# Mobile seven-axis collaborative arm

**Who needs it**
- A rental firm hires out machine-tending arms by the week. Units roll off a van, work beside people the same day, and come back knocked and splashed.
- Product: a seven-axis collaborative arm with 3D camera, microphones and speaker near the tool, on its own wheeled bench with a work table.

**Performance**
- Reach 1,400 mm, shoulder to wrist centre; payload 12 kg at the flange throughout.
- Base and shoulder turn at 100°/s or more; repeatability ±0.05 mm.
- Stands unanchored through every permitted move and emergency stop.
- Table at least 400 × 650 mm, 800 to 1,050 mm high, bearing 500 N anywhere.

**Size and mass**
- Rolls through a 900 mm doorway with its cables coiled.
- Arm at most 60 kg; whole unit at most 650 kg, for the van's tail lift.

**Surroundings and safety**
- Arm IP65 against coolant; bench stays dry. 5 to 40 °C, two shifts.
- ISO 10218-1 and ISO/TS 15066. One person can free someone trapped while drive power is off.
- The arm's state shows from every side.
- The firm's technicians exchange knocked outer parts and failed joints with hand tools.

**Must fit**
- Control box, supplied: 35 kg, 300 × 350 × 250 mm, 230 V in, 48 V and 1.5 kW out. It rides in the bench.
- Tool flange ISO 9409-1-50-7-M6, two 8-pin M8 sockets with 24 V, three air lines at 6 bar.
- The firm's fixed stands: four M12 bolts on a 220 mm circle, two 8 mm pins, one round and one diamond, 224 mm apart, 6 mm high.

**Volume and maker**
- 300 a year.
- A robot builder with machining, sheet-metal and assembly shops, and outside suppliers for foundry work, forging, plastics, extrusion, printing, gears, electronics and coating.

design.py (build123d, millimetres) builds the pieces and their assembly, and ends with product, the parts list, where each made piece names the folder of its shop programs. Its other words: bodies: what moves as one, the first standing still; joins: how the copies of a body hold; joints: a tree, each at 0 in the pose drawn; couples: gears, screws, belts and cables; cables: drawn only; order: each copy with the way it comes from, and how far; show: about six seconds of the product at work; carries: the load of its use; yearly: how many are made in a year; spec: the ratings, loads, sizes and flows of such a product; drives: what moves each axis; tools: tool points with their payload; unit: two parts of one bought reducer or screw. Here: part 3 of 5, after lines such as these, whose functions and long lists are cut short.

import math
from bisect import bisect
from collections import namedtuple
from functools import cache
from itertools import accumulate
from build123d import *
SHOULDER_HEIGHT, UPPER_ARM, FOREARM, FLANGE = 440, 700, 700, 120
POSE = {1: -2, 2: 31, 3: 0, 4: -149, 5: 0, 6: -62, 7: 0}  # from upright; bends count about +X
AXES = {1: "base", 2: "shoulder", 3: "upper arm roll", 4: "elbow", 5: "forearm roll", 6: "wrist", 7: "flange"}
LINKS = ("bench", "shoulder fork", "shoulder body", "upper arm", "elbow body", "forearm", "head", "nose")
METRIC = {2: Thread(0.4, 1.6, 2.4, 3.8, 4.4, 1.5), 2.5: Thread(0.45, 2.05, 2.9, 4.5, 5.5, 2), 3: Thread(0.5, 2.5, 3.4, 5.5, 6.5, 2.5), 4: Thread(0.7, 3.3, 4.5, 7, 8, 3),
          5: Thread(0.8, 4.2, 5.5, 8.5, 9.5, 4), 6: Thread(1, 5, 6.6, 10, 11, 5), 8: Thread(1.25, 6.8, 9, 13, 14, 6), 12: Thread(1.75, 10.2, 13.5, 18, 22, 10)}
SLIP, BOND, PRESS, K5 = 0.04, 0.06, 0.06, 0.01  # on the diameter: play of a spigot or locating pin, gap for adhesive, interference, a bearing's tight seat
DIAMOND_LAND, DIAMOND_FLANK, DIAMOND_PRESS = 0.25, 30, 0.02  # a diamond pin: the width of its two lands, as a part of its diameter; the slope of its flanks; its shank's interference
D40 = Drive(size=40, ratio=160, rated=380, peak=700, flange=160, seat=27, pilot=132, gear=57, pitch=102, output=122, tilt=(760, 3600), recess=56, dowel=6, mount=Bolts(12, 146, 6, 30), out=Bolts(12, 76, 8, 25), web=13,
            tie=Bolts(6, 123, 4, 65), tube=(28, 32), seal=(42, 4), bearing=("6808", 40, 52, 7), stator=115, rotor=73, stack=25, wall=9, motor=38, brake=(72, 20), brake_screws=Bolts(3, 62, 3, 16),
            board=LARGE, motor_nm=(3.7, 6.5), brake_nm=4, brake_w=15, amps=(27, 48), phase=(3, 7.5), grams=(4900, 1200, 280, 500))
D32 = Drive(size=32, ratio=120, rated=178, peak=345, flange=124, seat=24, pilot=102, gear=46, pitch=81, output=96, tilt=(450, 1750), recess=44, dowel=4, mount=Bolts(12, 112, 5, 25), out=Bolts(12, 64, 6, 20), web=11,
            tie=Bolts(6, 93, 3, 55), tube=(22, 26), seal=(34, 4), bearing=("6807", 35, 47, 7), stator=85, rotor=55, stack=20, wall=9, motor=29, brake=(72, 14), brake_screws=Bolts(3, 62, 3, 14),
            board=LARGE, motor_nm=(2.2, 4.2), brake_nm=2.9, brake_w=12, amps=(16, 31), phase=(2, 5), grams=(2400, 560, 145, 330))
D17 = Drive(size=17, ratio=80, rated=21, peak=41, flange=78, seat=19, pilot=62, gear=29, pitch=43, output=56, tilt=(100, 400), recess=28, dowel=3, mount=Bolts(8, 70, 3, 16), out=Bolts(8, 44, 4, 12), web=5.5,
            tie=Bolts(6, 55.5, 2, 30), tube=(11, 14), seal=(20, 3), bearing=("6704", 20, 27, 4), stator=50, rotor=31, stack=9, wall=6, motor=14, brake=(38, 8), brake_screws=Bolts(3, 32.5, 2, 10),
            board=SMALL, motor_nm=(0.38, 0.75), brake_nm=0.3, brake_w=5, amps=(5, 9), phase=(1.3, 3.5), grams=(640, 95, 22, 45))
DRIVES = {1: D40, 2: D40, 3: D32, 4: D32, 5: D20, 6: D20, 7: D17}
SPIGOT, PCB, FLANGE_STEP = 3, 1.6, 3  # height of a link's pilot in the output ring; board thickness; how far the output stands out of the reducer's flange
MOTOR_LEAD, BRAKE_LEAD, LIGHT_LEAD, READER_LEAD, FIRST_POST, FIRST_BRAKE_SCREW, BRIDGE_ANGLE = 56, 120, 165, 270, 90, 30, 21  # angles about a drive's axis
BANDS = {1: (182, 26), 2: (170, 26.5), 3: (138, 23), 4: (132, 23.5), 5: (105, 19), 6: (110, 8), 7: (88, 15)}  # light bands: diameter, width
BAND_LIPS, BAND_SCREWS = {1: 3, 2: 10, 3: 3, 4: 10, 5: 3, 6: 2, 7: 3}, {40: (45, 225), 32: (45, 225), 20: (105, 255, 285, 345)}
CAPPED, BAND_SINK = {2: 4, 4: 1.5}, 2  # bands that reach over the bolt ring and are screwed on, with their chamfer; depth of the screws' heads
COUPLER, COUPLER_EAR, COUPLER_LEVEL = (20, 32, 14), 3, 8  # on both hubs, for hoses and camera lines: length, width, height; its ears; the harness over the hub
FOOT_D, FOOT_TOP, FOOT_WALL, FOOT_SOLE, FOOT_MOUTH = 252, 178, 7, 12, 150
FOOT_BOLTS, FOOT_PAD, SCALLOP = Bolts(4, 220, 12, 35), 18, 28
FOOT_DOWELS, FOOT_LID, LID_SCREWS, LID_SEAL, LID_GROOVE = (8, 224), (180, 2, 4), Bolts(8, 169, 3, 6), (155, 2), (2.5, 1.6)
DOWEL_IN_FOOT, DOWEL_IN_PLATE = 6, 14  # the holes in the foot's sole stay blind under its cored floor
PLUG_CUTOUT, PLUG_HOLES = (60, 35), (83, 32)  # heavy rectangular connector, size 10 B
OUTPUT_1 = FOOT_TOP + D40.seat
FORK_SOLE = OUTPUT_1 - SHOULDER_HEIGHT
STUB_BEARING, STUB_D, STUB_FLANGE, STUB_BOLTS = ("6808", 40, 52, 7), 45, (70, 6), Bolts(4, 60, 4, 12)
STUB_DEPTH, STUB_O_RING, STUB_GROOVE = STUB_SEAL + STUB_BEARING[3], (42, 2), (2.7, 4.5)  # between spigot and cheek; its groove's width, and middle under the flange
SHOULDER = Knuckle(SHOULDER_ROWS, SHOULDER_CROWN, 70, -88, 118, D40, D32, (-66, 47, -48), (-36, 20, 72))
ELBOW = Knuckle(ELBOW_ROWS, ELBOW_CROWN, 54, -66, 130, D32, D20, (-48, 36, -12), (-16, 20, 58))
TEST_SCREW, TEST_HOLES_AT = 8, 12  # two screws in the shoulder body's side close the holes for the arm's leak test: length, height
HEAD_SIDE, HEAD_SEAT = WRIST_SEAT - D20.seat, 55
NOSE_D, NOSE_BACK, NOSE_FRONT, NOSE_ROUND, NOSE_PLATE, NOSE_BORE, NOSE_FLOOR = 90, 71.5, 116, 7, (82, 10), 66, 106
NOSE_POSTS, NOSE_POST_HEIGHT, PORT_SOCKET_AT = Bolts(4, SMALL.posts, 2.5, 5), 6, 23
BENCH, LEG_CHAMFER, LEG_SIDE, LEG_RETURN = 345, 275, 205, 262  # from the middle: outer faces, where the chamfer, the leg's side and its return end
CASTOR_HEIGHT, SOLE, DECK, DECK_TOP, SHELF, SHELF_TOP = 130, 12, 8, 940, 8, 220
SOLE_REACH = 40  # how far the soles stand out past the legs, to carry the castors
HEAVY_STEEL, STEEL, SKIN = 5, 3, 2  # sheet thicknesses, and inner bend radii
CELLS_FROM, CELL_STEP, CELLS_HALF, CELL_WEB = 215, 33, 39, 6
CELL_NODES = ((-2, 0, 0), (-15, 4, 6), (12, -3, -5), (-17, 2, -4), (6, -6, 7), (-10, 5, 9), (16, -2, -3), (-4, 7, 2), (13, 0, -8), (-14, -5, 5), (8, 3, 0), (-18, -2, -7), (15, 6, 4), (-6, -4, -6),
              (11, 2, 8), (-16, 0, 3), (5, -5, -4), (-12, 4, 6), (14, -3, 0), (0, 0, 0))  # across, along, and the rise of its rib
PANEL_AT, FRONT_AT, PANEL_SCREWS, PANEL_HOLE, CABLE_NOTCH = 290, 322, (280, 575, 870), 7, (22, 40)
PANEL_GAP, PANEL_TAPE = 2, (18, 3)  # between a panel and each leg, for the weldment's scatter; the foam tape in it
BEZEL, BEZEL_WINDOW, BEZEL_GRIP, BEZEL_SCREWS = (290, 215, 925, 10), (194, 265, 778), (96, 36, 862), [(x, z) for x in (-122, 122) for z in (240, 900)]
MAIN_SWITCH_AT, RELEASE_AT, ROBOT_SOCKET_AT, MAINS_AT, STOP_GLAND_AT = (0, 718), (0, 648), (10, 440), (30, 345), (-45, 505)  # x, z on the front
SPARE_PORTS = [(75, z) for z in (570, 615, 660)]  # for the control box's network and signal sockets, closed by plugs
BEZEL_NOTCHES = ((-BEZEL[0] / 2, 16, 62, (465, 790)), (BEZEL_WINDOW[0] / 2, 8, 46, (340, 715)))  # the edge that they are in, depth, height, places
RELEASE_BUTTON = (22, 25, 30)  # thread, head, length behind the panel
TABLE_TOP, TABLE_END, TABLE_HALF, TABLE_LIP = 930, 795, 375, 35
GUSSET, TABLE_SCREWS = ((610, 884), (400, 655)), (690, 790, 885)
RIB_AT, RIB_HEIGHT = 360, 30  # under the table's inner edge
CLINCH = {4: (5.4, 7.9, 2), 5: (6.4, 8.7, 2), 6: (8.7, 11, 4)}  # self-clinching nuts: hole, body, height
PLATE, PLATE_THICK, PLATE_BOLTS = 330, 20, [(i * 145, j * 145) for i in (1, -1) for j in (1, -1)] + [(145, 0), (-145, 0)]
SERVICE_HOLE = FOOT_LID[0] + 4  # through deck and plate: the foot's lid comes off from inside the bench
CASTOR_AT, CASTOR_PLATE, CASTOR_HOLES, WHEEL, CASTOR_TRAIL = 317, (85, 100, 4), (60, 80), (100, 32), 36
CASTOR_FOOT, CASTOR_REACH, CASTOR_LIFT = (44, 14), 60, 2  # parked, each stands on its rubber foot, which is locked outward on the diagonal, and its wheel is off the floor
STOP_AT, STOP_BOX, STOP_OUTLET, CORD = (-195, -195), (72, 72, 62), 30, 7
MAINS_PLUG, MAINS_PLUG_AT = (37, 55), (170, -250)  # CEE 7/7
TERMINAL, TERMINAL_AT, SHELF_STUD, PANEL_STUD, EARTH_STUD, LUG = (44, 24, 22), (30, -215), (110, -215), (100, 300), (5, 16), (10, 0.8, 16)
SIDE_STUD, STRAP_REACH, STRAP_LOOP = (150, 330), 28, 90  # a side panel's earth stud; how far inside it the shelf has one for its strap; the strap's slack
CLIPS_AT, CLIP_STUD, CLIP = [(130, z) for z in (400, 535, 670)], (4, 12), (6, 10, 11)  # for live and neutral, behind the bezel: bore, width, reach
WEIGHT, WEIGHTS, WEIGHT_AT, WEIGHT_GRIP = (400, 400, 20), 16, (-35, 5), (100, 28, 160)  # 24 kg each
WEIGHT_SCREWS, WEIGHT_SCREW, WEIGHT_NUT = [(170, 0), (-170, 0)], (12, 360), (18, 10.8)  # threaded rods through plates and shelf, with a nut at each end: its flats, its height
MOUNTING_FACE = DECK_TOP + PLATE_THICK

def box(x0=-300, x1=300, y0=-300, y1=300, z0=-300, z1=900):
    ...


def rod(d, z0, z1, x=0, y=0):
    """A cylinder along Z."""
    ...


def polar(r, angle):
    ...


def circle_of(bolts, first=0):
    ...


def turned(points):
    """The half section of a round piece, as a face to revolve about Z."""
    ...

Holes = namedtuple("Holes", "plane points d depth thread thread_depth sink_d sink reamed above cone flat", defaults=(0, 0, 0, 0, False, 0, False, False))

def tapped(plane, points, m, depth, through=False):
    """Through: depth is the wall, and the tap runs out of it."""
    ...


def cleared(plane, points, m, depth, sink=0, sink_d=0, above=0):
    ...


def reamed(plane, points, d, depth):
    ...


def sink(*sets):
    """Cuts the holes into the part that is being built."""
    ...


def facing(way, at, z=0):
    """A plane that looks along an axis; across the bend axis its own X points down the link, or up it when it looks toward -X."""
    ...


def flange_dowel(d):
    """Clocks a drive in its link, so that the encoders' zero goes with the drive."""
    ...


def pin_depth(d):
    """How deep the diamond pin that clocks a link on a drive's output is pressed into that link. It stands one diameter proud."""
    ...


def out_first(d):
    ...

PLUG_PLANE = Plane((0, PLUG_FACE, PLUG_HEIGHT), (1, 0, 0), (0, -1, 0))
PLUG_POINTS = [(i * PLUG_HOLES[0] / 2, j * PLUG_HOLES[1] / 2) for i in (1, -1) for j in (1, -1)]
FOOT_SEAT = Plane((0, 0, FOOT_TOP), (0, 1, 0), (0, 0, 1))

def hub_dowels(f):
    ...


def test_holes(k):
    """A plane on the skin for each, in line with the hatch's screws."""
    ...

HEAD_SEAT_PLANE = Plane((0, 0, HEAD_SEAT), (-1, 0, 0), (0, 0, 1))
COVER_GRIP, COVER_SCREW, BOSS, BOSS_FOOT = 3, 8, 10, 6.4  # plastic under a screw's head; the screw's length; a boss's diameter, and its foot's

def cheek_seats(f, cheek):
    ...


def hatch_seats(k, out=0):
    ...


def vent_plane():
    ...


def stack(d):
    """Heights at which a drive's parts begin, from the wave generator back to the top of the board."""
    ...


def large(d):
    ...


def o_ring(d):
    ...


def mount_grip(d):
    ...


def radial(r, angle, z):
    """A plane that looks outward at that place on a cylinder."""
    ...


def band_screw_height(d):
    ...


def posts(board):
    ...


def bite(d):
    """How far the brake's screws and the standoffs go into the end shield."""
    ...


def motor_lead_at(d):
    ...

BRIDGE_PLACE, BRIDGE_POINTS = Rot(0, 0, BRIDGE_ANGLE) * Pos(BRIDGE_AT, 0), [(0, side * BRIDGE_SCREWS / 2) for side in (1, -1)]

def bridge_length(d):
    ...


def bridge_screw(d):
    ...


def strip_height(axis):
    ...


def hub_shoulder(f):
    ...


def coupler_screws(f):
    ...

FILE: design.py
def make_pin(d, length, edge=0.4):
    with BuildPart() as pin:
        Cylinder(d / 2, length, align=(Align.CENTER, Align.CENTER, Align.MIN))
        chamfer(pin.edges().filter_by(GeomType.CIRCLE), edge)
    return pin.part


def make_diamond_pin(d, shank, head, edge=0.4):
    """Its head bears on two lands, along Y, and gives way along X, where the spigot or dowel lies that centres the joint"""
    tight, r, half, slope = (d + DIAMOND_PRESS) / 2, (d - SLIP) / 2, DIAMOND_LAND * d / 2, math.tan(math.radians(DIAMOND_FLANK))
    tip = math.sqrt(r * r - half * half) + half / slope
    with BuildPart() as pin:
        revolve(turned([(0, 0), (tight, 0, edge), (tight, shank), (r, shank), (r, shank + head, edge), (0, shank + head)]), Axis.Z)
        with BuildSketch(Plane.XY.offset(shank)):
            Circle(d)
            Polygon((tip * slope, 0), (0, tip), (-tip * slope, 0), (0, -tip), align=None, mode=Mode.SUBTRACT)
        extrude(amount=head, mode=Mode.SUBTRACT)
    return pin.part


def make_screw(kind, m, length):
    """ISO 4762 cap, ISO 7380 button or ISO 10642 countersunk head."""
    t, r, tip = METRIC[m], m / 2, min(0.12 * m, 0.6)
    head = {"ISO4762": [(r, 0), (t.head / 2, 0), (t.head / 2, m, 0.1 * m), (0, m)], "ISO7380": [(r, 0), (0.95 * m, 0), (0.95 * m, 0.1 * m), (0.75 * m, 0.38 * m), (0.42 * m, 0.55 * m), (0, 0.55 * m)],
            "ISO10642": [(r, -0.62 * m), (1.12 * m, 0), (0, 0)]}[kind]
    with BuildPart() as screw:
        revolve(turned([(0, -length), (r, -length, tip), *head]), Axis.Z)
        with BuildSketch(Plane.XY.offset(head[-1][1])):
            RegularPolygon((t.key if kind == "ISO4762" else 0.62 * m) / 2, 6, major_radius=False)
        extrude(amount=-0.5 * m if kind == "ISO4762" else -0.35 * m, mode=Mode.SUBTRACT)
    return screw.part


def make_foot_lid():
    with BuildPart() as lid:
        with BuildSketch():
            Circle(FOOT_LID[0] / 2)
            with Locations(*circle_of(LID_SCREWS)):
                Circle(METRIC[LID_SCREWS.m].clear / 2, mode=Mode.SUBTRACT)
        extrude(amount=FOOT_LID[1])
    return lid.part


def make_heavy_socket():
    """Bulkhead housing of size 10 B with its insert, on Z = 0."""
    with BuildPart() as socket:
        with BuildSketch():
            RectangleRounded(93, 43.5, 4)
            with Locations(*PLUG_POINTS):
                Circle(METRIC[4].clear / 2, mode=Mode.SUBTRACT)
        extrude(amount=4)
        with BuildSketch():
            RectangleRounded(73, 43.5, 5)
        extrude(amount=28)
        with BuildSketch():
            RectangleRounded(PLUG_CUTOUT[0] - 3, PLUG_CUTOUT[1] - 3, 5)
        extrude(amount=-12)
    return socket.part


def make_heavy_plug():
    """Its hood, latch and gland."""
    with BuildPart() as plug:
        for z, w in ((28, 73), (70, 73), (98, 48)):
            with BuildSketch(Plane.XY.offset(z)):
                RectangleRounded(w, 43.5, 7)
        loft(ruled=True)
        with BuildSketch(Plane.XY.offset(98)):
            RegularPolygon(15, 6, major_radius=False)
        extrude(amount=22)
        with Locations((0, 0, 33)):
            Box(26, 52, 8)
    return plug.part


# ================================================================ the bench: laser-cut sheet, bent, welded and powder coated
# A folded sheet. corners: its outer face in plan, with the metal on the left; it runs from z0 to z1.
Folded = namedtuple("Folded", "corners thick z0 z1")
LEG = Folded(((LEG_RETURN, LEG_SIDE), (BENCH, LEG_SIDE), (BENCH, LEG_CHAMFER), (LEG_CHAMFER, BENCH), (LEG_SIDE, BENCH), (LEG_SIDE, LEG_RETURN)), STEEL, CASTOR_HEIGHT + SOLE, DECK_TOP - DECK)
PANEL_HALF = LEG_SIDE - PANEL_GAP
SIDE_PANEL = Folded(((LEG_RETURN, -PANEL_HALF), (PANEL_AT, -PANEL_HALF), (PANEL_AT, PANEL_HALF), (LEG_RETURN, PANEL_HALF)), SKIN, SHELF_TOP, DECK_TOP - DECK - 2)
FRONT_PANEL = Folded(((-PANEL_HALF, -LEG_RETURN), (-PANEL_HALF, -FRONT_AT), (PANEL_HALF, -FRONT_AT), (PANEL_HALF, -LEG_RETURN)), STEEL, SHELF_TOP, DECK_TOP - DECK - 2)
TABLE = Folded(((TABLE_END, TABLE_TOP - TABLE_LIP), (TABLE_END, TABLE_TOP), (BENCH + 0.5, TABLE_TOP)), STEEL, -TABLE_HALF, TABLE_HALF)
BRACKET = Folded(((BENCH, -LEG_SIDE - 8), (BENCH, -TABLE_HALF), (TABLE_END - 2 * STEEL, -TABLE_HALF)), HEAVY_STEEL, GUSSET[1][1], TABLE_TOP - STEEL)
BOX_BRACKET, BOX_SLOT = Folded(((-17, 22), (-17, 0), (15, 0)), STEEL, -20, 20), (4, 28, 13)  # for the control box's strap; its slot: height, length, level
PANEL_SCREW_AT, TABLE_SCREW_AT = (LEG_RETURN + PANEL_AT) / 2, (LEG_SIDE + LEG_CHAMFER) / 2


def fold(sheet):
    """Adds the sheet to the part that is being built; its inner radius is one thickness."""
    outer, t = [Vector(*p) for p in sheet.corners], sheet.thick
    left = [Vector(a.Y - b.Y, b.X - a.X).normalized() for a, b in zip(outer, outer[1:])]
    inner = [p + (a + b) * (t / (1 + a.dot(b))) for p, a, b in zip(outer, left[:1] + left, left + left[-1:])]
    outline = Face(Wire.make_polygon(outer + inner[::-1]))
    for bends, radius in ((outer[1:-1], 2 * t), (inner[1:-1], t)):
        outline = outline.fillet_2d(radius, [v for v in outline.vertices() if any((Vector(v) - p).length < 0.01 for p in bends)])
    extrude(outline.moved(Pos(0, 0, sheet.z0)), sheet.z1 - sheet.z0, dir=(0, 0, 1))


def flank(sheet, k):
    """The outer face of flank k: X runs along it from its middle, Y is the height."""
    a, b = Vector(*sheet.corners[k]), Vector(*sheet.corners[k + 1])
    along = (b - a).normalized()
    return Plane((a + b) / 2, along, (along.Y, -along.X, 0))


def pierce(sheet, k, cutouts):
    extrude([face.moved(flank(sheet, k).location) for face in cutouts.faces()], sheet.thick, dir=-flank(sheet, k).z_dir, mode=Mode.SUBTRACT)


@cache
def cells():
    """The cell pattern in a leg's chamfer."""
    nodes = [(u, CELLS_FROM + k * CELL_STEP + v) for k, (u, v, _) in enumerate(CELL_NODES)]
    last, faces = len(nodes) - 1, []
    for k in range(len(nodes)):
        ends, side = (max(k - 1, 0), min(k + 1, last)), CELLS_HALF * (1 if k % 2 else -1)
        outline = nodes[ends[0]:ends[1] + 1] + [(side, nodes[e][1] + CELL_NODES[e][2]) for e in ends[::-1]]
        with BuildSketch() as cell:
            Polygon(*(outline[::-1] if side > 0 else outline), align=None)
            offset(amount=-CELL_WEB / 2, kind=Kind.INTERSECTION)
            fillet(cell.vertices(), 2.5)
        faces += cell.faces()
    return Sketch(faces)


def across(sheet, k, points):
    """Places (x, y, z) on flank k, in that flank's own X and Y."""
    return [tuple(flank(sheet, k).to_local_coords(Vector(p)))[:2] for p in points]

def for_nuts(plane, points, m):
    return Holes(plane, points, CLINCH[m][0], STEEL + 0.5)


def make_clinch_nut(m):
    hole, d, height = CLINCH[m]
    with BuildPart() as nut:
        revolve(turned([(m / 2, -0.9), (hole / 2, -0.9), (hole / 2, 0), (d / 2, 0), (d / 2, height), (m / 2, height)]), Axis.Z)
    return nut.part


def leg_holes():
    """For the panels in both returns, and for the table in both sides."""
    returns = [for_nuts(flank(LEG, k), across(LEG, k, [(*p, z) for z in PANEL_SCREWS]), 5) for k, p in ((0, (PANEL_SCREW_AT, LEG_SIDE)), (4, (LEG_SIDE, PANEL_SCREW_AT)))]
    return returns + [for_nuts(flank(LEG, k), across(LEG, k, [(*p, z) for z in TABLE_SCREWS]), 6) for k, p in ((1, (BENCH, TABLE_SCREW_AT)), (3, (TABLE_SCREW_AT, BENCH)))]


def make_leg():
    with BuildPart() as leg:
        fold(LEG)
        pierce(LEG, 2, cells())
        sink(*leg_holes())
    return leg.part


def round_holes(points, d):
    with BuildSketch() as holes:
        with Locations(*points):
            Circle(d / 2)
    return holes.sketch


def panel_screws(sheet, k):
    return across(sheet, k, [(PANEL_SCREW_AT, sheet.corners[k][1], z) if sheet is SIDE_PANEL else (sheet.corners[k][0], -PANEL_SCREW_AT, z) for z in PANEL_SCREWS])


def panel_cutouts(sheet):
    """By flank."""
    with BuildSketch() as face:
        if sheet is SIDE_PANEL:
            with Locations((0, SHELF_TOP)):
                SlotOverall(2 * CABLE_NOTCH[1], CABLE_NOTCH[0], rotation=90)
        else:
            with Locations(ROBOT_SOCKET_AT):
                RectangleRounded(*PLUG_CUTOUT, 5)
            with Locations(MAIN_SWITCH_AT, RELEASE_AT):
                Circle(11.25)
            with Locations(MAINS_AT, STOP_GLAND_AT, *SPARE_PORTS):
                Circle(8.25)
    return {1: face.sketch, **{k: round_holes(panel_screws(sheet, k), PANEL_HOLE) for k in (0, 2)}}


def make_panel_tape():
    """On a panel's flange at Z = 0, and drawn into the leg; Y is the height."""
    with BuildPart() as tape:
        with BuildSketch():
            with Locations((0, SIDE_PANEL.z0)):
                Rectangle(PANEL_TAPE[0], SIDE_PANEL.z1 - SIDE_PANEL.z0, align=(Align.CENTER, Align.MIN))
            add(round_holes([(0, z) for z in PANEL_SCREWS], PANEL_HOLE), mode=Mode.SUBTRACT)
        extrude(amount=PANEL_TAPE[1])
    return tape.part


SWITCH_POINTS, GLAND_NUT = [(-18, 18), (18, -18)], 4


def front_holes():
    face, at = flank(FRONT_PANEL, 1), lambda centre, points: [(centre[0] + x, centre[1] + y) for x, y in points]
    return [for_nuts(face, BEZEL_SCREWS + at(ROBOT_SOCKET_AT, PLUG_POINTS) + at(MAIN_SWITCH_AT, SWITCH_POINTS), 4), Holes(face, [PANEL_STUD], EARTH_STUD[0], STEEL + 0.5),
            Holes(face, CLIPS_AT, CLIP_STUD[0], STEEL + 0.5)]


def side_holes():
    return [Holes(flank(SIDE_PANEL, 1), [SIDE_STUD], EARTH_STUD[0], SKIN + 0.5)]


def make_bench_panel(sheet, holes):
    with BuildPart() as panel:
        fold(sheet)
        for k, cutouts in panel_cutouts(sheet).items():
            pierce(sheet, k, cutouts)
        sink(*holes)
    return panel.part


def make_side_panel():
    return make_bench_panel(SIDE_PANEL, side_holes())


def make_front_panel():
    return make_bench_panel(FRONT_PANEL, front_holes())


# Where the three side panels stand, and which way they are turned: the rear one goes on last and turned round, so that its screws are reached from outside.
SIDES = [(Location(), 1), (Rot(0, 0, 180), 1), (Rot(0, 0, 90) * Pos(2 * PANEL_SCREW_AT, 0) * Rot(0, 0, 180), -1)]
# Each one's earth lug, on its inner face; on the shelf, the lug at the other end of its strap, and that of the terminal's earth wire.
SIDE_EARTHS = [at * flank(SIDE_PANEL, 1).location * Pos(*SIDE_STUD) * (Pos(0, 0, -SKIN) * Rot(180, 0, 0) if outward > 0 else Location()) for at, outward in SIDES]
SHELF_EARTHS = [Plane((p.X, p.Y, SHELF_TOP), Plane(at).x_dir).location for at in SIDE_EARTHS for p in [Plane(at).offset(STRAP_REACH).origin]] + [Pos(*SHELF_STUD, SHELF_TOP)]


def make_table():
    with BuildPart() as table:
        fold(TABLE)
    return table.part


def bracket_cutouts():
    (x0, z0), (x1, z1), end = *GUSSET, BRACKET.corners[-1][0]
    with BuildSketch() as waste:
        Polygon(*across(BRACKET, 1, [(x, -TABLE_HALF, z) for x, z in ((x1, z1), (x1, z1 - 5), (end + 5, z1 - 5), (end + 5, TABLE_TOP - TABLE_LIP), (end, TABLE_TOP - TABLE_LIP), (x0, z0))]), align=None)
    return {0: round_holes(across(BRACKET, 0, [(BENCH, -TABLE_SCREW_AT, z) for z in TABLE_SCREWS]), METRIC[6].clear), 1: waste.sketch}


def make_bracket(far=False):
    with BuildPart() as bracket:
        fold(BRACKET)
        for k, cutouts in bracket_cutouts().items():
            pierce(BRACKET, k, cutouts)
        if far:
            mirror(about=Plane.XZ, mode=Mode.REPLACE)
    return bracket.part


def quarters(points):
    return [p for i, j, flip in ((1, 1, 1), (-1, 1, -1), (-1, -1, 1), (1, -1, -1)) for p in [(i * x, j * y) for x, y in points][::flip]]


def make_flat(outline, thick, holes=()):
    with BuildPart() as flat:
        extrude(outline, thick, dir=(0, 0, 1))
        if holes:
            sink(*holes)
    return flat.part


def polygon(points, radius):
    with BuildSketch() as outline:
        Polygon(*points, align=None)
        fillet(outline.vertices(), radius)
    return outline.sketch


def rib_outline():
    with BuildSketch() as outline:
        Rectangle(2 * (TABLE_HALF - HEAVY_STEEL), RIB_HEIGHT, align=(Align.CENTER, Align.MAX))
    return outline.sketch


def make_table_rib():
    return make_flat(rib_outline(), HEAVY_STEEL)


STOP_POINTS, TERMINAL_POINTS = ([(side * (case[0] / 2 + 6), 0) for side in (1, -1)] for case in (STOP_BOX, TERMINAL))


def with_service_hole(outline):
    with BuildSketch() as holed:
        add(outline)
        Circle(SERVICE_HOLE / 2, mode=Mode.SUBTRACT)
    return holed.sketch


def deck_outline():
    return with_service_hole(polygon(quarters([(BENCH, LEG_CHAMFER), (LEG_CHAMFER, BENCH)]), 2 * STEEL))


def deck_holes():
    top = facing("+Z", DECK)
    return [tapped(top, PLATE_BOLTS, 8, DECK, True), tapped(top, [(STOP_AT[0] + x, STOP_AT[1] + y) for x, y in STOP_POINTS], 4, DECK, True)]


def make_deck():
    return make_flat(deck_outline(), DECK, deck_holes())


def shelf_outline():
    """Carries the counterweight and the control box"""
    points = quarters([(PANEL_AT, LEG_SIDE), (LEG_SIDE, LEG_SIDE), (LEG_SIDE, PANEL_AT)])
    return polygon([(x, -FRONT_AT if y == -PANEL_AT else y) for x, y in points], 3)


def shelf_holes():
    top = facing("+Z", SHELF)
    return [tapped(top, [(TERMINAL_AT[0] + x, TERMINAL_AT[1] + y) for x, y in TERMINAL_POINTS], 4, SHELF, True), Holes(top, [(at.position.X, at.position.Y) for at in SHELF_EARTHS], EARTH_STUD[0], SHELF + 0.5),
            Holes(top, [(WEIGHT_AT[0] + x, WEIGHT_AT[1] + y) for x, y in WEIGHT_SCREWS], WEIGHT_SCREW[0] + 0.5, SHELF + 0.5)]


def make_shelf():
    return make_flat(shelf_outline(), SHELF, shelf_holes())


def weight_outline():
    """With two slots to grip it by."""
    with BuildSketch() as outline:
        RectangleRounded(*WEIGHT[:2], 15)
        with Locations((0, WEIGHT_GRIP[2]), (0, -WEIGHT_GRIP[2])):
            SlotOverall(*WEIGHT_GRIP[:2], mode=Mode.SUBTRACT)
    return outline.sketch


def weight_holes():
    return [cleared(facing("+Z", WEIGHT[2]), WEIGHT_SCREWS, WEIGHT_SCREW[0], WEIGHT[2])]


def make_counterweight():
    return make_flat(weight_outline(), WEIGHT[2], weight_holes())


def make_box_bracket():
    """Under the nut of a counterweight's rod; the strap over the control box runs through its slot"""
    high, long, level = BOX_SLOT
    with BuildSketch() as slot:
        with Locations(*across(BOX_BRACKET, 0, [(BOX_BRACKET.corners[0][0], level, 0)])):
            RectangleRounded(high, long, 1.5)
    with BuildPart() as bracket:
        fold(BOX_BRACKET)
        pierce(BOX_BRACKET, 0, slot.sketch)
        pierce(BOX_BRACKET, 1, round_holes(across(BOX_BRACKET, 1, [(0, 0, 0)]), METRIC[12].clear))
    return bracket.part


CASTOR_PLACE = Pos(CASTOR_AT, CASTOR_AT) * Rot(0, 0, 45)
CASTOR_POINTS = [(i * CASTOR_HOLES[0] / 2, j * CASTOR_HOLES[1] / 2) for i in (1, -1) for j in (1, -1)]


def sole_outline():
    far, bend = BENCH + SOLE_REACH, LEG_CHAMFER + SOLE_REACH
    return polygon([(LEG_SIDE, LEG_SIDE), (far, LEG_SIDE), (far, bend), (bend, far), (LEG_SIDE, far)], 2 * STEEL)


def sole_holes():
    return [tapped(Plane(CASTOR_PLACE).offset(SOLE), CASTOR_POINTS, 8, SOLE, True)]


def make_leg_sole():
    return make_flat(sole_outline(), SOLE, sole_holes())


def plate_outline():
    return with_service_hole(polygon(quarters([(PLATE / 2, PLATE / 2)]), 15))


def adapter_holes():
    top = facing("+Z", PLATE_THICK)
    return [cleared(top, PLATE_BOLTS, 8, PLATE_THICK, 8), tapped(top, circle_of(FOOT_BOLTS, 45), 12, PLATE_THICK, True), reamed(top, [(FOOT_DOWELS[1] / 2, 0), (-FOOT_DOWELS[1] / 2, 0)], FOOT_DOWELS[0], DOWEL_IN_PLATE)]


def make_adapter_plate():
    return make_flat(plate_outline(), PLATE_THICK, adapter_holes())


def bezel_outline():
    (w, z0, z1, _), (inside, low, high) = BEZEL, BEZEL_WINDOW
    with BuildSketch() as outline:
        with Locations((0, (z0 + z1) / 2)):
            RectangleRounded(w, z1 - z0, 8)
        add(polygon([(-inside / 2, low), (inside / 2, low), (inside / 2, high - 35), (inside / 2 - 35, high), (35 - inside / 2, high), (-inside / 2, high - 35)], 8), mode=Mode.SUBTRACT)
        with Locations((0, BEZEL_GRIP[2])):
            RectangleRounded(*BEZEL_GRIP[:2], 5, mode=Mode.SUBTRACT)
        for edge, depth, height, levels in BEZEL_NOTCHES:
            with Locations(*[(edge, z) for z in levels]):
                RectangleRounded(2 * depth, height, 3, mode=Mode.SUBTRACT)
    return outline.sketch


def bezel_holes():
    return [cleared(facing("+Z", BEZEL[3]), BEZEL_SCREWS, 4, BEZEL[3])]


def make_bezel():
    return make_flat(bezel_outline(), BEZEL[3], bezel_holes())


def diffuser_outline():
    """White, behind a leg's cells."""
    low, high, half = CELLS_FROM - 10, CELLS_FROM + len(CELL_NODES) * CELL_STEP, CELLS_HALF - 1.5
    return polygon([(-half, low), (half, low), (half, high), (-half, high)], 3)


def make_diffuser():
    return make_flat(diffuser_outline(), STEEL)


def make_castor_plate():
    with BuildPart() as plate:
        with BuildSketch():
            RectangleRounded(*CASTOR_PLATE[:2], 6)
            with Locations(*CASTOR_POINTS):
                Circle(METRIC[8].clear / 2, mode=Mode.SUBTRACT)
        extrude(amount=-CASTOR_PLATE[2])
        Cylinder(33, 12, align=(Align.CENTER, Align.CENTER, Align.MAX))
    return plate.part


CASTOR_AXLE, CASTOR_HALF = WHEEL[0] / 2 + CASTOR_LIFT - CASTOR_HEIGHT, WHEEL[1] / 2 + 5


def make_castor_fork():
    """The wheel trails toward +X."""
    axle, half = CASTOR_AXLE, CASTOR_HALF
    with BuildPart() as fork:
        with BuildSketch(Plane.XZ):
            Polygon((-26, -20), (-20, -52), (CASTOR_TRAIL - 8, axle - 12), (CASTOR_TRAIL + 12, axle - 10), (CASTOR_TRAIL + 14, axle + 10), (34, -20), align=None)
        extrude(amount=half, both=True)
        add(box(y0=3 - half, y1=half - 3, z1=-24), mode=Mode.SUBTRACT)
        add([rod(62, -22, -12), Solid.make_cylinder(6, 2 * half + 3, Plane((CASTOR_TRAIL, -half - 1.5, axle), z_dir=(0, 1, 0)))])
    return fork.part


def make_castor_lever():
    """Opposite the wheel: two link plates on the fork's sides, the stem of the foot between them, and the pedal, trodden down."""
    x, top, half = -CASTOR_REACH, CASTOR_FOOT[1] - CASTOR_HEIGHT, CASTOR_HALF
    with BuildPart() as lever:
        with BuildSketch(Plane.XZ):
            Polygon((-2, -26), (-30, -26), (x - 12, top + 26), (x - 8, top + 8), (x + 10, top + 8), (-4, -52), align=None)
        extrude(amount=half + 3, both=True)
        add([box(x0=x + 8, y0=-half, y1=half), box(y0=-half, y1=half, z0=top + 24)], mode=Mode.SUBTRACT)
        add(rod(14, top, top + 8, x))
        with BuildSketch(Plane.XZ):
            Polygon((-32, -34), (-34, -38), (x - 10, -44), (x - 34, -62), (x - 36, -59), (x - 11, -40), align=None)
        extrude(amount=half, both=True)
        with BuildSketch(Plane.XZ):
            with Locations((-15, -38), (x, top + 18)):
                Circle(5)
        extrude(amount=half + 5, both=True)
        add(box(x0=-30, y0=-half, y1=half), mode=Mode.SUBTRACT)
    return lever.part


def make_castor_foot():
    d, high = CASTOR_FOOT
    with BuildPart() as foot:
        revolve(turned([(0, 0), (d / 2, 0, 1), (d / 2, high, 5), (0, high)]), Axis.Z)
    return foot.part


def make_wheel():
    with BuildPart() as wheel:
        r, half = WHEEL[0] / 2, WHEEL[1] / 2
        revolve(turned([(6.05, -half), (14, -half), (18, 5 - half), (r - 14, 5 - half), (r - 11, -half), (r, -half, 4), (r, half, 4), (r - 11, half), (r - 14, half - 5), (18, half - 5), (14, half), (6.05, half)]), Axis.Z)
    return wheel.part


def make_case(size, points):
    """A box with two ears."""
    w, d, h = size
    with BuildPart() as case:
        with BuildSketch():
            RectangleRounded(w, d, 7)
        extrude(amount=h)
        fillet(case.edges().group_by(Axis.Z)[-1], 4)
        with BuildSketch():
            SlotOverall(w + 24, 14)
            with Locations(*points):
                Circle(METRIC[4].clear / 2, mode=Mode.SUBTRACT)
        extrude(amount=4)
    return case.part


STOP_GLAND = Plane((0, -STOP_BOX[1] / 2, STOP_OUTLET), (1, 0, 0), (0, -1, 0))


def make_stop_box():
    with BuildPart() as case:
        add(make_case(STOP_BOX, STOP_POINTS))
        sink(Holes(STOP_GLAND, [(0, 0)], 16, 10, flat=True))
    return case.part


def make_mains_terminal():
    return make_case(TERMINAL, TERMINAL_POINTS)


def make_earth_lug():
    """A toothed ring on Z = 0, its barrel toward -X."""
    d, thick, reach = LUG
    with BuildPart() as lug:
        with BuildSketch():
            Circle(d / 2)
            Rectangle(reach, 4, align=(Align.MAX, Align.CENTER))
            Circle(EARTH_STUD[0] / 2 + 0.15, mode=Mode.SUBTRACT)
        extrude(amount=thick)
        add(box(-reach, 8 - reach, -2, 2, 0, 4))
    return lug.part


def make_cable_clip():
    """A P-clip on Z = 0, its loop toward -X."""
    bore, width, reach = CLIP
    with BuildPart() as clip:
        with BuildSketch(Plane.XZ):
            with Locations((-reach, bore / 2 + 1)):
                Circle(bore / 2 + 1)
            with Locations((-reach, 0)):
                Rectangle(reach + width / 2, 2, align=(Align.MIN, Align.MIN))
            with Locations((-reach, bore / 2 + 1)):
                Circle(bore / 2, mode=Mode.SUBTRACT)
        extrude(amount=width / 2, both=True)
        Hole(METRIC[CLIP_STUD[0]].clear / 2)
    return clip.part


def make_nut(bore, flats, height):
    with BuildPart() as nut:
        with BuildSketch():
            RegularPolygon(flats / 2, 6, major_radius=False)
            Circle(bore / 2, mode=Mode.SUBTRACT)
        extrude(amount=height)
    return nut.part


def make_stop_button():
    with BuildPart() as button:
        revolve(turned([(0, 0), (14, 0), (14, 12), (16, 14), (16, 36), (17.5, 38), (17.5, 44, 2), (0, 45)]), Axis.Z)
    return button.part


def make_main_switch():
    with BuildPart() as switch:
        with BuildSketch():
            RectangleRounded(52, 52, 4)
            with Locations(*SWITCH_POINTS):
                Circle(METRIC[4].clear / 2, mode=Mode.SUBTRACT)
        extrude(amount=5)
        Cylinder(11, 40, align=(Align.CENTER, Align.CENTER, Align.MAX))
    return switch.part


def make_switch_knob():
    with BuildPart() as knob:
        Cylinder(18, 14, align=(Align.CENTER, Align.CENTER, Align.MIN))
        Box(10, 38, 30, align=(Align.CENTER, Align.CENTER, Align.MIN))
    return knob.part


def make_release_button():
    thread, head, length = RELEASE_BUTTON
    with BuildPart() as button:
        revolve(turned([(0, -length), (thread / 2 - 2, -length), (thread / 2 - 2, -14), (thread / 2, -14), (thread / 2, 0), (head / 2, 0), (head / 2, 2.5, 1), (head / 2 - 3.5, 2.5), (head / 2 - 3.5, 2), (0, 2)]), Axis.Z)
    return button.part


def make_gland():
    with BuildPart() as gland:
        with BuildSketch():
            RegularPolygon(9.5, 6, major_radius=False)
        extrude(amount=3.5)
        revolve(turned([(0, -8), (8, -8), (8, 0), (7.6, 0), (7.6, 5.5), (10.6, 5.5), (10.6, 25, 3), (0, 25)]), Axis.Z)
        Cylinder(CORD / 2, 60, mode=Mode.SUBTRACT)
    return gland.part


def make_screw_plug():
    with BuildPart() as plug:
        revolve(turned([(0, -8), (8, -8), (8, 0), (10, 0), (10, 3, 0.8), (0, 3)]), Axis.Z)
        add(box(-7, 7, -0.8, 0.8, 1.5, 3), mode=Mode.SUBTRACT)
    return plug.part


def make_mains_plug():
    """The cord leaves at Z = 0."""
    d, length = MAINS_PLUG
    with BuildPart() as plug:
        revolve(turned([(0, 0), (6, 0), (8, 18), (d / 2, length - 20), (d / 2, length, 1), (0, length)]), Axis.Z)
        with Locations((9.5, 0, length), (-9.5, 0, length)):
            Cylinder(2.4, 19, align=(Align.CENTER, Align.CENTER, Align.MIN))
    return plug.part


# ================================================================ where every piece goes, and in what order
FRAMES = [Pos(0, 0, MOUNTING_FACE)]
for axis, rise in zip(POSE, (SHOULDER_HEIGHT, 0, 0, UPPER_ARM, 0, FOREARM, 0)):
    FRAMES.append(FRAMES[-1] * Pos(0, 0, rise) * (Rot(0, 0, POSE[axis]) if axis % 2 else Rot(POSE[axis], 0, 0)))
FLIP, BENCH_BODY = Rot(180, 0, 0), LINKS[0]
OUTPUT_2, OUTPUT_4 = SHOULDER.seat + D40.seat, ELBOW.seat + D32.seat

# The link that carries each drive and the link on its output, each with the output face as it lies in that link.
Mount = namedtuple("Mount", "carrier fixed driven turning")
MOUNTS = {axis: Mount(a, FRAMES[a] * p.location, b, FRAMES[b] * q.location) for axis, (a, p, b, q) in {
    1: (0, FOOT_SEAT.offset(D40.seat), 1, FOOT_SEAT.offset(FORK_SOLE - FOOT_TOP)),
    2: (2, facing("+X", OUTPUT_2), 1, facing("+X", OUTPUT_2)),
    3: (3, facing("-Z", SHOULDER.neck), 2, facing("-Z", SHOULDER.neck)),
    4: (4, facing("+X", OUTPUT_4), 3, facing("+X", OUTPUT_4, UPPER_ARM)),
    5: (5, facing("-Z", ELBOW.neck), 4, facing("-Z", ELBOW.neck)),
    6: (5, facing("-X", HEAD_SIDE, FOREARM), 6, facing("-X", HEAD_SIDE)),
    7: (6, HEAD_SEAT_PLANE.offset(D17.seat), 7, HEAD_SEAT_PLANE.offset(D17.seat))}.items()}

places, bodies, joins, order, fasteners, strips = {}, {link: [] for link in LINKS}, [], [], {}, []
SCREW_NAMES = {"ISO4762": "Cap screw", "ISO7380": "Button screw", "ISO10642": "Countersunk screw"}


def spot(frame, *point):
    return (frame * Pos(*point)).position


def way(frame, *vector):
    return spot(frame, *vector) - frame.position


def listed(vector):
    return [round(v, 4) + 0 for v in vector]


def harness_plane(link):
    return FRAMES[link] * Rot(0, 0, 0 if link else 90)


def harness_twist(axis):
    """Where the harness's lanes point about a drive's axis at its board, and how far they turn on the way to its output."""
    m = MOUNTS[axis]
    start, end = (math.degrees(math.atan2(v.Y, v.X)) for link in (m.carrier, m.driven) for v in [way(m.fixed.inverse() * harness_plane(link), 0, 1, 0)])
    return start, (end - start + 180) % 360 - 180


def put(name, link, *frames):
    """Places copies of a piece on a link, and gives their names."""
    known = places.setdefault(name, [])
    names = [f"{name}-{len(known) + k + 1}" for k in range(len(frames))]
    known += frames
    bodies.setdefault(link, []).extend(names)
    return names


def copies(name, piece):
    return [frame * piece for frame in places[name]]


def joined(names, to, how):
    joins.extend([name, to[0], how] for name in names)
    return names


def fit(names, frame, travel):
    """A step of the order: the copies come along the frame's Z, from below it if travel is negative."""
    return {"put": names, "from": listed(way(frame, 0, 0, math.copysign(1, travel))), "travel": abs(travel)}


def group(name, *steps):
    order.append({"group": name, "steps": list(steps)})
    return ["@" + name]


def screws(kind, m, length, link, frame, points, travel=0):
    name = f"{SCREW_NAMES[kind]} M{m:g}x{length}"
    fasteners[name] = {"bought": f"{kind} M{m:g}x{length}"}
    return fit(put(name, link, *[frame * Pos(*p) for p in points]), frame, travel or length + 30)


def bolt_ring(bolts, link, frame, first=0, travel=0):
    return screws("ISO4762", bolts.m, bolts.length, link, frame, circle_of(bolts, first), travel)


def dowels(d, length, link, frame, points, into, travel=30):
    fasteners[f"Dowel {d}x{length}"] = {"bought": f"ISO2338 {d}x{length}"}
    return fit(joined(put(f"Dowel {d}x{length}", link, *[frame * Pos(*p) for p in points]), into, "press"), frame, travel)


def diamond_pin(d, shank, head, link, face, into):
    """Pressed into a face up to its head, its flanks toward that frame's X."""
    name = f"Diamond pin {d}x{shank + head}"
    fasteners[name] = {"bought": f"diamond locating pin, hardened and ground, press-fit shank {d + DIAMOND_PRESS:g} x {shank}, head {d - SLIP:g} x {head}", "material": "bearing steel 100Cr6", "finish": "steel"}
    return fit(joined(put(name, link, face * Pos(0, 0, -shank)), into, "press"), face, 30)


def seam_strip(name, link, frame, casting):
    strips.append(f"{name} strip")
    return joined(put(strips[-1], link, frame), casting, "glue")


def cover_steps(name, link, frame, casting, seats, travel):
    """A cover, the foam strip under it and its screws; seats: the planes on which its bosses bear."""
    heads = [frame * seat.offset(COVER_GRIP).location for seat in seats]
    return [fit(seam_strip(name, link, frame, casting), heads[0], travel), fit(put(name, link, frame), heads[0], travel),
            screws("ISO4762", 3, COVER_SCREW, link, heads[0], [tuple(spot(heads[0].inverse() * h, 0, 0, 0)) for h in heads], travel)]


def ball_bearing(bearing, outer_link, inner_link, frame):
    return put(f"Bearing {bearing[0]} outer ring", outer_link, frame) + put(f"Bearing {bearing[0]} inner ring", inner_link, frame)


def servo_board(axis):
    """The board with its six connectors."""
    d, link, s = DRIVES[axis], LINKS[MOUNTS[axis].carrier], stack(DRIVES[axis])
    b, under = d.board, MOUNTS[axis].fixed * Pos(0, 0, s.board)
    upright = lambda r, angle, size: under * Plane((*polar(r - size[2] / 2, angle), 0), (0, 0, -1), (*polar(1, angle), 0)).location
    board, deep = put(f"Servo board {'elbow' if axis == 4 else b.name}", link, under * FLIP), b.lead_socket[1]
    bus = put(f"Bus connector {b.name}", link, *[under * FLIP * Pos(x + b.socket[1], 0, PCB) for x in (b.plug_in, -b.plug_out)])
    leads = put(f"Motor connector {b.name}", link, upright(b.motor_at, MOTOR_LEAD, b.motor_socket))
    leads += put(f"Lead connector {b.name}", link, upright(b.brake_at, BRAKE_LEAD, b.lead_socket), under * Rot(0, 0, READER_LEAD) * Pos(b.lead_at + deep / 2, 0, 0),
                 under * Rot(0, 0, LIGHT_LEAD + 180) * Pos(deep / 2 - b.lead_at, 0, 0))
    return group(f"servo board {axis}", {"put": board}, fit(joined(bus, board, "solder"), under, -20), fit(joined(leads, board, "solder"), under, 20))


def build_motor(axis, part):
    """Each bearing is pressed on by its inner ring, with the shaft standing on its other end."""
    d, s, frame, fixed, rotor = DRIVES[axis], stack(DRIVES[axis]), MOUNTS[axis].fixed, LINKS[MOUNTS[axis].carrier], f"{AXES[axis]} rotor"
    front, rear = (ball_bearing(d.bearing, fixed, rotor, frame * Pos(0, 0, z)) for z in (s.wall, s.brake))
    joined(front[1:] + rear[1:], part["Motor shaft"], "press")
    sleeve = joined(put(f"Lead sleeve {d.size}", fixed, frame * Pos(*motor_lead_at(d), s.brake)), part["End shield"], "glue")
    before, behind = (lambda names, travel=travel: fit(names, frame, travel) for travel in (40, s.top))
    shaft = group(f"rotor {axis}", {"put": part["Motor shaft"]}, before(front), behind(part["Rotor"]))
    return group(f"motor {axis}", {"put": part["Motor housing"]}, behind(part["Stator"]), behind(put(f"Wave spring {d.size}", fixed, frame * Pos(0, 0, s.wall + d.bearing[3]))), behind(shaft),
                 behind(part["End shield"]), behind(sleeve), behind(rear), behind(part["Retainer"]), before(part["Wave generator"]), before(part["Tube seal"]))


def heat_bridge(axis):
    d, link = DRIVES[axis], LINKS[MOUNTS[axis].carrier]
    at = MOUNTS[axis].fixed * Pos(0, 0, stack(d).brake) * BRIDGE_PLACE * FLIP
    bridge = put(f"Heat bridge {d.size}", link, at)
    return [fit(bridge, at, 40), screws("ISO4762", 3, bridge_screw(d), link, at * Pos(0, 0, bridge_screw(d) - bite(d) + 0.5), BRIDGE_POINTS),
            fit(joined(put("Gap pad", link, at * Pos(0, 0, bridge_length(d))), bridge, "glue"), at, 20)]


def build_drive(axis):
    """A drive on the bench, from its reducer backward; its light ring is plugged in there. Gives the names of its pieces."""
    d, m, s, rotor = DRIVES[axis], MOUNTS[axis], stack(DRIVES[axis]), f"{AXES[axis]} rotor"
    fixed, turning, frame, b, part = LINKS[m.carrier], LINKS[m.driven], m.fixed, d.board, {}
    for link, at, kinds in ((fixed, frame, ("Bearing flange", "Circular spline", "Lip seal", "Motor housing", "Stator", "End shield", "Brake")), (turning, m.turning, ("Output ring", "Flexspline", "Cable tube", "Output encoder ring")),
                            (rotor, frame, ("Wave generator", "Tube seal", "Motor shaft", "Retainer", "Rotor", "Brake disc", "Motor encoder ring"))):
        part.update({kind: put(f"{kind} {d.size}", link, at) for kind in kinds})
    for kind, to, how in (("Cable tube", "Output ring", "glue"), ("Stator", "Motor housing", "glue"), ("Motor shaft", "Wave generator", "glue"), ("Rotor", "Motor shaft", "glue"), ("Tube seal", "Wave generator", "press"),
                          ("Motor encoder ring", "Motor shaft", "glue"), ("Output encoder ring", "Cable tube", "glue")):
        joined(part[kind], part[to], how)
    light = joined(put(f"LED ring {d.size}", fixed, frame * Pos(0, 0, strip_height(axis) - d.seat)), part["Bearing flange"], "glue")
    behind = lambda names: fit(names, frame, s.top)
    back = lambda z: frame * Pos(0, 0, z) * FLIP
    part["drive"] = group(
        f"drive {axis}", {"put": [part[kind][0] for kind in REDUCER if kind != "Wave generator"]}, fit(part["Cable tube"], frame, 10 - s.top),
        behind(put(f"O-ring {d.size}", fixed, frame * Pos(0, 0, 0.4 * o_ring(d)[1] - d.gear))), behind(build_motor(axis, part)), bolt_ring(d.tie, fixed, back(s.brake), travel=-s.top),
        behind(part["Brake"] + part["Brake disc"]), bolt_ring(d.brake_screws, fixed, back(s.brake + bite(d) - d.brake_screws.length), -FIRST_BRAKE_SCREW), *(heat_bridge(axis) if large(d) else ()),
        behind(part["Motor encoder ring"]), behind(put(f"Standoff {d.size}", fixed, *[back(s.brake) * Pos(x, -y) for x, y in posts(b)])),
        behind(put(f"Encoder reader {b.name}", fixed, frame * Pos(0, 0, s.reader))), behind(part["Output encoder ring"]), behind(servo_board(axis)),
        screws("ISO4762", b.m, 16 if large(d) else 12, fixed, back(s.top), [(x, -y) for x, y in posts(b)]), fit(light, frame, 40))
    return part


REDUCER = {"Bearing flange": 0.36, "Output ring": 0.27, "Circular spline": 0.22, "Flexspline": 0.04, "Wave generator": 0.11, "Lip seal": 0.0008}  # shares of its mass
PARTS = {axis: build_drive(axis) for axis in DRIVES}


def seat_drive(axis, casting):
    """A drive into its link, on its dowel and with its leads plugged in; the light band round it, and the seal in its rim."""
    d, link, frame = DRIVES[axis], LINKS[MOUNTS[axis].carrier], MOUNTS[axis].fixed
    seat = frame * Pos(0, 0, -d.seat)
    band = rim = put(f"Light band {axis}", link, seat)
    steps = [dowels(d.dowel, 2 * d.dowel + 2, link, seat * Pos(0, 0, -d.dowel - 2), [flange_dowel(d)], casting), fit(PARTS[axis]["drive"], frame, 40 - stack(d).top),
             bolt_ring(d.mount, link, seat * Pos(0, 0, mount_grip(d)))]
    steps.insert(3 if axis in CAPPED else 1, fit(band if axis in (*CAPPED, 6) else joined(band, casting, "glue"), frame, 60))
    if axis == 6:
        rim = put("Wrist collar", link, seat * Pos(0, 0, BANDS[6][1]))
        steps.append(fit(rim, frame, 60))
    if axis in (*CAPPED, 6):
        kind, length, sunk = ("ISO10642", 12, 0.05) if axis == 6 else ("ISO7380", 6, BAND_SINK)
        steps += [screws(kind, 3, length, link, frame * radial(BANDS[axis][0] / 2 - sunk, a, band_screw_height(d)).location, [(0, 0)]) for a in BAND_SCREWS[d.size]]
    return steps + [fit(joined(put(f"Rim seal {axis}", link, seat), rim, "press"), frame, 30)]


def on_output(axis, names, travel):
    """A link, hub or plate gets its pin on the press, and then slips onto a drive's output; the harness's liner goes into it."""
    d, link, frame = DRIVES[axis], LINKS[MOUNTS[axis].driven], MOUNTS[axis].turning
    pinned = group(f"pinned link {axis}", {"put": names}, diamond_pin(d.dowel, pin_depth(d), d.dowel, link, frame * Pos(d.out.circle / 2, 0) * FLIP, names))
    return [fit(pinned, frame, 70),
            bolt_ring(d.out, link, frame * Pos(0, 0, d.web), out_first(d), travel), fit(joined(put(f"Grommet {d.size}", link, frame), names, "press"), frame, travel)]


def limb(name, knuckle_name, k, axis):
    """A long link with its roll drive, the body that it turns on, and that body's bend drive, which must come out before the roll drive can."""
    link, frame = LINKS[axis], FRAMES[axis]
    arm, knuckle = put(name, LINKS[axis + 1], FRAMES[axis + 1]), put(knuckle_name, link, frame)
    seat = frame * facing("-X", k.end + STUB_DEPTH).location
    bearing = ball_bearing(STUB_BEARING, link, LINKS[axis - 1], seat)
    seal = put("Stub seal", link, frame * facing("-X", k.end).location)
    joined(bearing[:1] + seal, knuckle, "press")
    plugs = [screws("ISO10642", 3, TEST_SCREW, link, frame * plane.offset(-0.05).location, [(0, 0)]) for plane in test_holes(k)]
    hatch = cover_steps(knuckle_name.replace("body", "hatch"), link, frame, knuckle, hatch_seats(k), 70)
    if k is ELBOW:
        vent = frame * vent_plane().location
        hatch.append(fit(joined(put("Vent", link, vent), hatch[1]["put"], "glue"), vent, 20))
    return arm, group(LINKS[axis + 1], {"put": arm}, *seat_drive(axis + 1, arm), *on_output(axis + 1, knuckle, k.neck + k.crown + 30), fit(bearing, seat, 30), fit(seal, seat, 30),
                      *seat_drive(axis, knuckle), *hatch, *plugs)

def between_cheeks(names, fork, f, axis, word):
    """A limb is lowered into a fork; hub, stub, the coupler for its lines and the covers come from the sides."""
    link, frame, hub = LINKS[axis - 1], FRAMES[axis - 1], MOUNTS[axis].turning
    stub, b, top = frame * facing("-X", f.thin.pad, f.axis).location, f.hub_bolts, hub_shoulder(f) + f.hub[2]
    pin = 2 * f.hub[2] - 2
    sealed = group(f"{word.lower()} stub", {"put": put("Stub", link, stub)}, fit(put("Stub O-ring", link, stub * Pos(0, 0, -STUB_GROOVE[1])), stub, -30))
    return [{"put": names, "from": listed(way(frame, 0, 0, 1) + way(FRAMES[axis], 0, 0, 1)), "travel": 400} if axis == 4 else fit(names, frame, 300),
            *on_output(axis, put(f"{word} hub", link, hub), 70), dowels(b.m, pin, link, hub * Pos(0, 0, top - pin), hub_dowels(f), fork), bolt_ring(b, link, hub * Pos(0, 0, top - b.m), 15),
            fit(put("Line coupler", link, hub * Pos(coupler_screws(f)[0][0], 0, top)), hub, 50), screws("ISO4762", 3, 8, link, hub * Pos(0, 0, top + COUPLER_EAR), coupler_screws(f)),
            fit(sealed, stub, 50), bolt_ring(STUB_BOLTS, link, stub * Pos(0, 0, STUB_FLANGE[1]), 45),
            *[step for side, cheek in (("drive", f.thick), ("bearing", f.thin)) for step in cover_steps(f"{word} {side} cover", link, frame, fork, cheek_seats(f, cheek), 60)]]


def connector(frame):
    """A heavy connector, mated, on a wall."""
    return [fit(put("Heavy socket", BENCH_BODY, frame) + put("Heavy plug", BENCH_BODY, frame), frame, 40), screws("ISO4762", 4, 10, BENCH_BODY, frame * Pos(0, 0, 4), PLUG_POINTS, 130)]


FRONT = flank(FRONT_PANEL, 1).location
STOP_PLACE = Pos(*STOP_AT, DECK_TOP)


def add_to_bench(name, *frames):
    return put(name, BENCH_BODY, *frames)


def clinch_nuts(m, frame, holes, sheet):
    """Pressed in from behind the sheet."""
    back = frame * holes.plane.offset(-STEEL).location * FLIP
    return fit(joined(add_to_bench(f"Clinch nut M{m}", *[back * Pos(x, -y) for x, y in holes.points]), sheet, "press"), back, 10)


def studs(name, sheet, thick, *frames):
    """Pressed in from the far side of the sheet, flush with it. frames: on the face that they stand on."""
    return fit(joined(add_to_bench(name, *[frame * Pos(0, 0, -thick) for frame in frames]), sheet, "press"), frames[0], -20)


def earth_lug(frame):
    return [fit(add_to_bench("Earth lug", frame), frame, 20), fit(add_to_bench("Earth nut", frame * Pos(0, 0, LUG[1])), frame, 20)]


PANEL_EARTH, *CLIPS = (FRONT * Pos(*p, -STEEL) * FLIP for p in (PANEL_STUD, *CLIPS_AT))
TERMINAL_PLACE = Pos(*TERMINAL_AT, SHELF_TOP)


def panel_tapes(sheet, frame, panel):
    flanges = [frame * flank(sheet, k).location * Pos(panel_screws(sheet, k)[0][0], 0) for k in (0, 2)]
    return [fit(joined(add_to_bench("Panel tape", at), panel, "glue"), at, 20) for at in flanges]


def build_side(k):
    """Its earth strap is made fast on the shelf, through the open side, before the panel goes on."""
    (frame, outward), earth = SIDES[k], SIDE_EARTHS[k]
    panel, strap = add_to_bench("Side panel", frame), [{"put": step["put"], "path": [[0, 0, step["travel"]], listed(way(earth, 0, 0, -150))]} for step in earth_lug(SHELF_EARTHS[k])]
    fitted = group(f"side {k + 1}", {"put": panel}, studs("Earth stud", panel, SKIN, earth), *earth_lug(earth), *panel_tapes(SIDE_PANEL, frame, panel))
    return [*strap, *mount_panel(fitted, SIDE_PANEL, frame, outward)]


def mount_panel(names, sheet, frame, outward):
    face = frame * flank(sheet, 1).location
    steps = [fit(names, face, 100 * outward)]
    for k in (0, 2):
        head = frame * flank(sheet, k).offset(-sheet.thick).location * FLIP
        heads = screws("ISO7380", 5, 10, BENCH_BODY, head, [(u, -z) for u, z in panel_screws(sheet, k)])["put"]
        steps.append({"put": heads, "path": [listed(way(head, 0, 0, 60)), listed(way(face, 0, 0, -100)), [0, 2 * BENCH, 0]]})
    return steps


def build_front():
    """The front panel with its fittings."""
    at, glands, panel = lambda p, z=0: FRONT * Pos(*p, z), (MAINS_AT, STOP_GLAND_AT), add_to_bench("Front panel", Location())
    return group("front", {"put": panel}, clinch_nuts(4, Location(), front_holes()[0], panel), studs("Earth stud", panel, STEEL, PANEL_EARTH), *earth_lug(PANEL_EARTH),
                 studs("Clip stud", panel, STEEL, *CLIPS), fit(add_to_bench("Cable clip", *CLIPS), FRONT, -20), fit(add_to_bench("Clip nut", *[clip * Pos(0, 0, 2) for clip in CLIPS]), FRONT, -20),
                 fit(add_to_bench("Bezel", FRONT), FRONT, 30), screws("ISO7380", 4, 16, BENCH_BODY, at((0, 0), BEZEL[3]), BEZEL_SCREWS),
                 *connector(at(ROBOT_SOCKET_AT)), fit(add_to_bench("Main switch", at(MAIN_SWITCH_AT)) + add_to_bench("Switch knob", at(MAIN_SWITCH_AT, 5)), FRONT, 60),
                 screws("ISO7380", 4, 10, BENCH_BODY, at(MAIN_SWITCH_AT, 5), SWITCH_POINTS), fit(add_to_bench("Gland", *map(at, glands)), FRONT, 30),
                 fit(add_to_bench("Screw plug", *map(at, SPARE_PORTS)), FRONT, 30), fit(add_to_bench("Gland nut", *[at(p, -STEEL - GLAND_NUT) for p in (*glands, *SPARE_PORTS)]), FRONT, -80),
                 fit(add_to_bench("Release button", at(RELEASE_AT)), FRONT, 40),
                 fit(add_to_bench("Release nut", at(RELEASE_AT, -STEEL - GLAND_NUT)), FRONT, -80), *panel_tapes(FRONT_PANEL, Location(), panel))


def build_frame(corners, legs):
    """The weldment; then, through its open front, the mains terminal and the earth wire's lug."""
    up, shelf, deck = Location(), add_to_bench("Shelf", Pos(0, 0, SHELF_TOP - SHELF)), add_to_bench("Deck", Pos(0, 0, DECK_TOP - DECK))
    soles, holes, table_sides = add_to_bench("Leg sole", *[c * Pos(0, 0, CASTOR_HEIGHT) for c in corners]), leg_holes(), {0: 2, 3: 3}
    joins.extend([leg, other, "weld"] for leg, sole in zip(legs, soles) for other in (sole, *shelf, *deck))
    fitted = [group(f"leg {k + 1}", {"put": [leg]}, *[clinch_nuts(5 if n < 2 else 6, c, holes[n], [leg]) for n in range(4) if n < 2 or n == table_sides.get(k)]) for k, (c, leg) in enumerate(zip(corners, legs))]
    studded = group("shelf", {"put": shelf}, studs("Earth stud", shelf, SHELF, *SHELF_EARTHS))
    inside = [fit(add_to_bench("Mains terminal", TERMINAL_PLACE), up, 30), screws("ISO4762", 4, 8, BENCH_BODY, TERMINAL_PLACE * Pos(0, 0, 4), TERMINAL_POINTS), *earth_lug(SHELF_EARTHS[-1])]
    return [{"put": soles}, *[fit(leg, up, 50) for leg in fitted], fit(studded, up, DECK_TOP), fit(deck, up, 50), *through_side(inside, -1)]


def through_side(steps, side, shift=0):
    """The same steps, coming in by the bench's open front (-1) or rear (1), shift to the side of their place."""
    return [{"put": step["put"], "path": [[0, 0, step["travel"]], *[[shift, 0, 0]] * bool(shift), [0, 2 * side * BENCH, 0]]} for step in steps]


def build_counterweight():
    levels = [Pos(*WEIGHT_AT, SHELF_TOP + k * WEIGHT[2]) for k in range(WEIGHTS + 1)]
    plates = [fit(add_to_bench("Counterweight", level), level, 30) for level in levels[:-1]]
    brackets = add_to_bench("Box bracket", *[levels[-1] * Pos(x, y) * Rot(0, 0, 90 - math.copysign(90, x)) * Rot(90, 0, 0) for x, y in WEIGHT_SCREWS])
    rods = add_to_bench("Weight rod", *[levels[0] * Pos(x, y, -SHELF - 14) for x, y in WEIGHT_SCREWS])
    upper, lower = (add_to_bench("Weight nut", *[level * Pos(x, y, z) for x, y in WEIGHT_SCREWS]) for level, z in ((levels[-1], STEEL), (levels[0], -SHELF - WEIGHT_NUT[1])))
    inside = plates + [fit(rods, levels[-1], WEIGHT_SCREW[1]), fit(brackets, levels[-1], 30), fit(upper, levels[-1], 40)]
    return through_side(inside, 1, -WEIGHT_AT[0]) + [fit(lower, levels[0], -60)]


def build_bench():
    up, corners = Location(), [Rot(0, 0, 90 * k) for k in range(4)]
    legs = add_to_bench("Leg", *corners)
    steps = build_frame(corners, legs)
    for c, leg in zip(corners, legs):
        diffuser = joined(add_to_bench("Diffuser", c * flank(LEG, 2).offset(-2 * STEEL).location), [leg], "glue")
        castor = c * Pos(0, 0, CASTOR_HEIGHT) * CASTOR_PLACE
        swivel = castor * Rot(0, 0, 180)
        parts = add_to_bench("Castor plate", castor) + add_to_bench("Castor fork", swivel) + add_to_bench("Wheel", swivel * Pos(CASTOR_TRAIL, 0, CASTOR_AXLE) * Rot(90, 0, 0))
        parts += add_to_bench("Castor lever", swivel) + add_to_bench("Castor foot", swivel * Pos(-CASTOR_REACH, 0, -CASTOR_HEIGHT))
        steps += [{"put": diffuser, "path": [listed(way(c, *move)) for move in ((-5, -5, 0), (0, 0, 25), (-150, -150, 0), (300, 0, 0))]}, fit(parts, up, -30),
                  screws("ISO4762", 8, 12, BENCH_BODY, castor * Pos(0, 0, -CASTOR_PLATE[2]) * FLIP, CASTOR_POINTS, CASTOR_HEIGHT)]
    steps += mount_panel(build_front(), FRONT_PANEL, up, 1) + build_side(0) + build_side(1) + build_counterweight() + build_side(2)
    top = add_to_bench("Table", Rot(90, 0, 0))
    table = group("table", {"put": top}, fit(joined(add_to_bench("Near bracket", up) + add_to_bench("Far bracket", up), top, "weld"), up, -50),
                  fit(joined(add_to_bench("Table rib", Plane((RIB_AT, 0, TABLE_TOP - STEEL), (0, 1, 0), (1, 0, 0)).location), top, "weld"), up, -300))
    side, plate = facing("+X", BENCH + HEAVY_STEEL).location, add_to_bench("Adapter plate", Pos(0, 0, DECK_TOP))
    pinned = group("pinned plate", {"put": plate}, dowels(FOOT_DOWELS[0], DOWEL_IN_FOOT + DOWEL_IN_PLATE, BENCH_BODY, FRAMES[0] * Pos(0, 0, -DOWEL_IN_PLATE), [(FOOT_DOWELS[1] / 2, 0)], plate),
                   diamond_pin(FOOT_DOWELS[0], DOWEL_IN_PLATE, DOWEL_IN_FOOT, BENCH_BODY, FRAMES[0] * Pos(-FOOT_DOWELS[1] / 2, 0), plate))
    return steps + [
        fit(table, side, 50), screws("ISO7380", 6, 12, BENCH_BODY, side, [(-z, y) for y in (TABLE_SCREW_AT, -TABLE_SCREW_AT) for z in TABLE_SCREWS]),
        fit(add_to_bench("Stop box", STOP_PLACE) + add_to_bench("Stop button", STOP_PLACE * Pos(0, 0, STOP_BOX[2])), up, 30), screws("ISO4762", 4, 12, BENCH_BODY, STOP_PLACE * Pos(0, 0, 4), STOP_POINTS, 120),
        fit(add_to_bench("Gland", STOP_PLACE * STOP_GLAND.location), FRONT, 200),
        fit(add_to_bench("Mains plug", Pos(*MAINS_PLUG_AT, MAINS_PLUG[0] / 2) * Rot(-90, 0, 0)), FRONT, 200),
        fit(pinned, up, 30), screws("ISO4762", 8, 20, BENCH_BODY, Pos(0, 0, MOUNTING_FACE - 8), PLATE_BOLTS)]


def build_foot():
    foot, lid = put("Foot", BENCH_BODY, FRAMES[0]), FRAMES[0] * Pos(0, 0, FOOT_LID[2] - FOOT_LID[1])
    base = group("foot", {"put": foot}, *seat_drive(1, foot), *connector(FRAMES[0] * PLUG_PLANE.location),
                 fit(put("Lid seal", BENCH_BODY, FRAMES[0] * Pos(0, 0, FOOT_LID[2] + LID_GROOVE[1] / 2)), lid, -20), fit(put("Foot lid", BENCH_BODY, lid), lid, -20),
                 screws("ISO7380", LID_SCREWS.m, LID_SCREWS.length, BENCH_BODY, lid * FLIP, circle_of(LID_SCREWS)))
    return [fit(base, FRAMES[0], 40), bolt_ring(FOOT_BOLTS, BENCH_BODY, FRAMES[0] * Pos(0, 0, FOOT_PAD), 45, OUTPUT_1 + 40)]


TOOL_BOARD = MOUNTS[7].turning * Pos(0, 0, NOSE_PLATE[1] + NOSE_POST_HEIGHT)
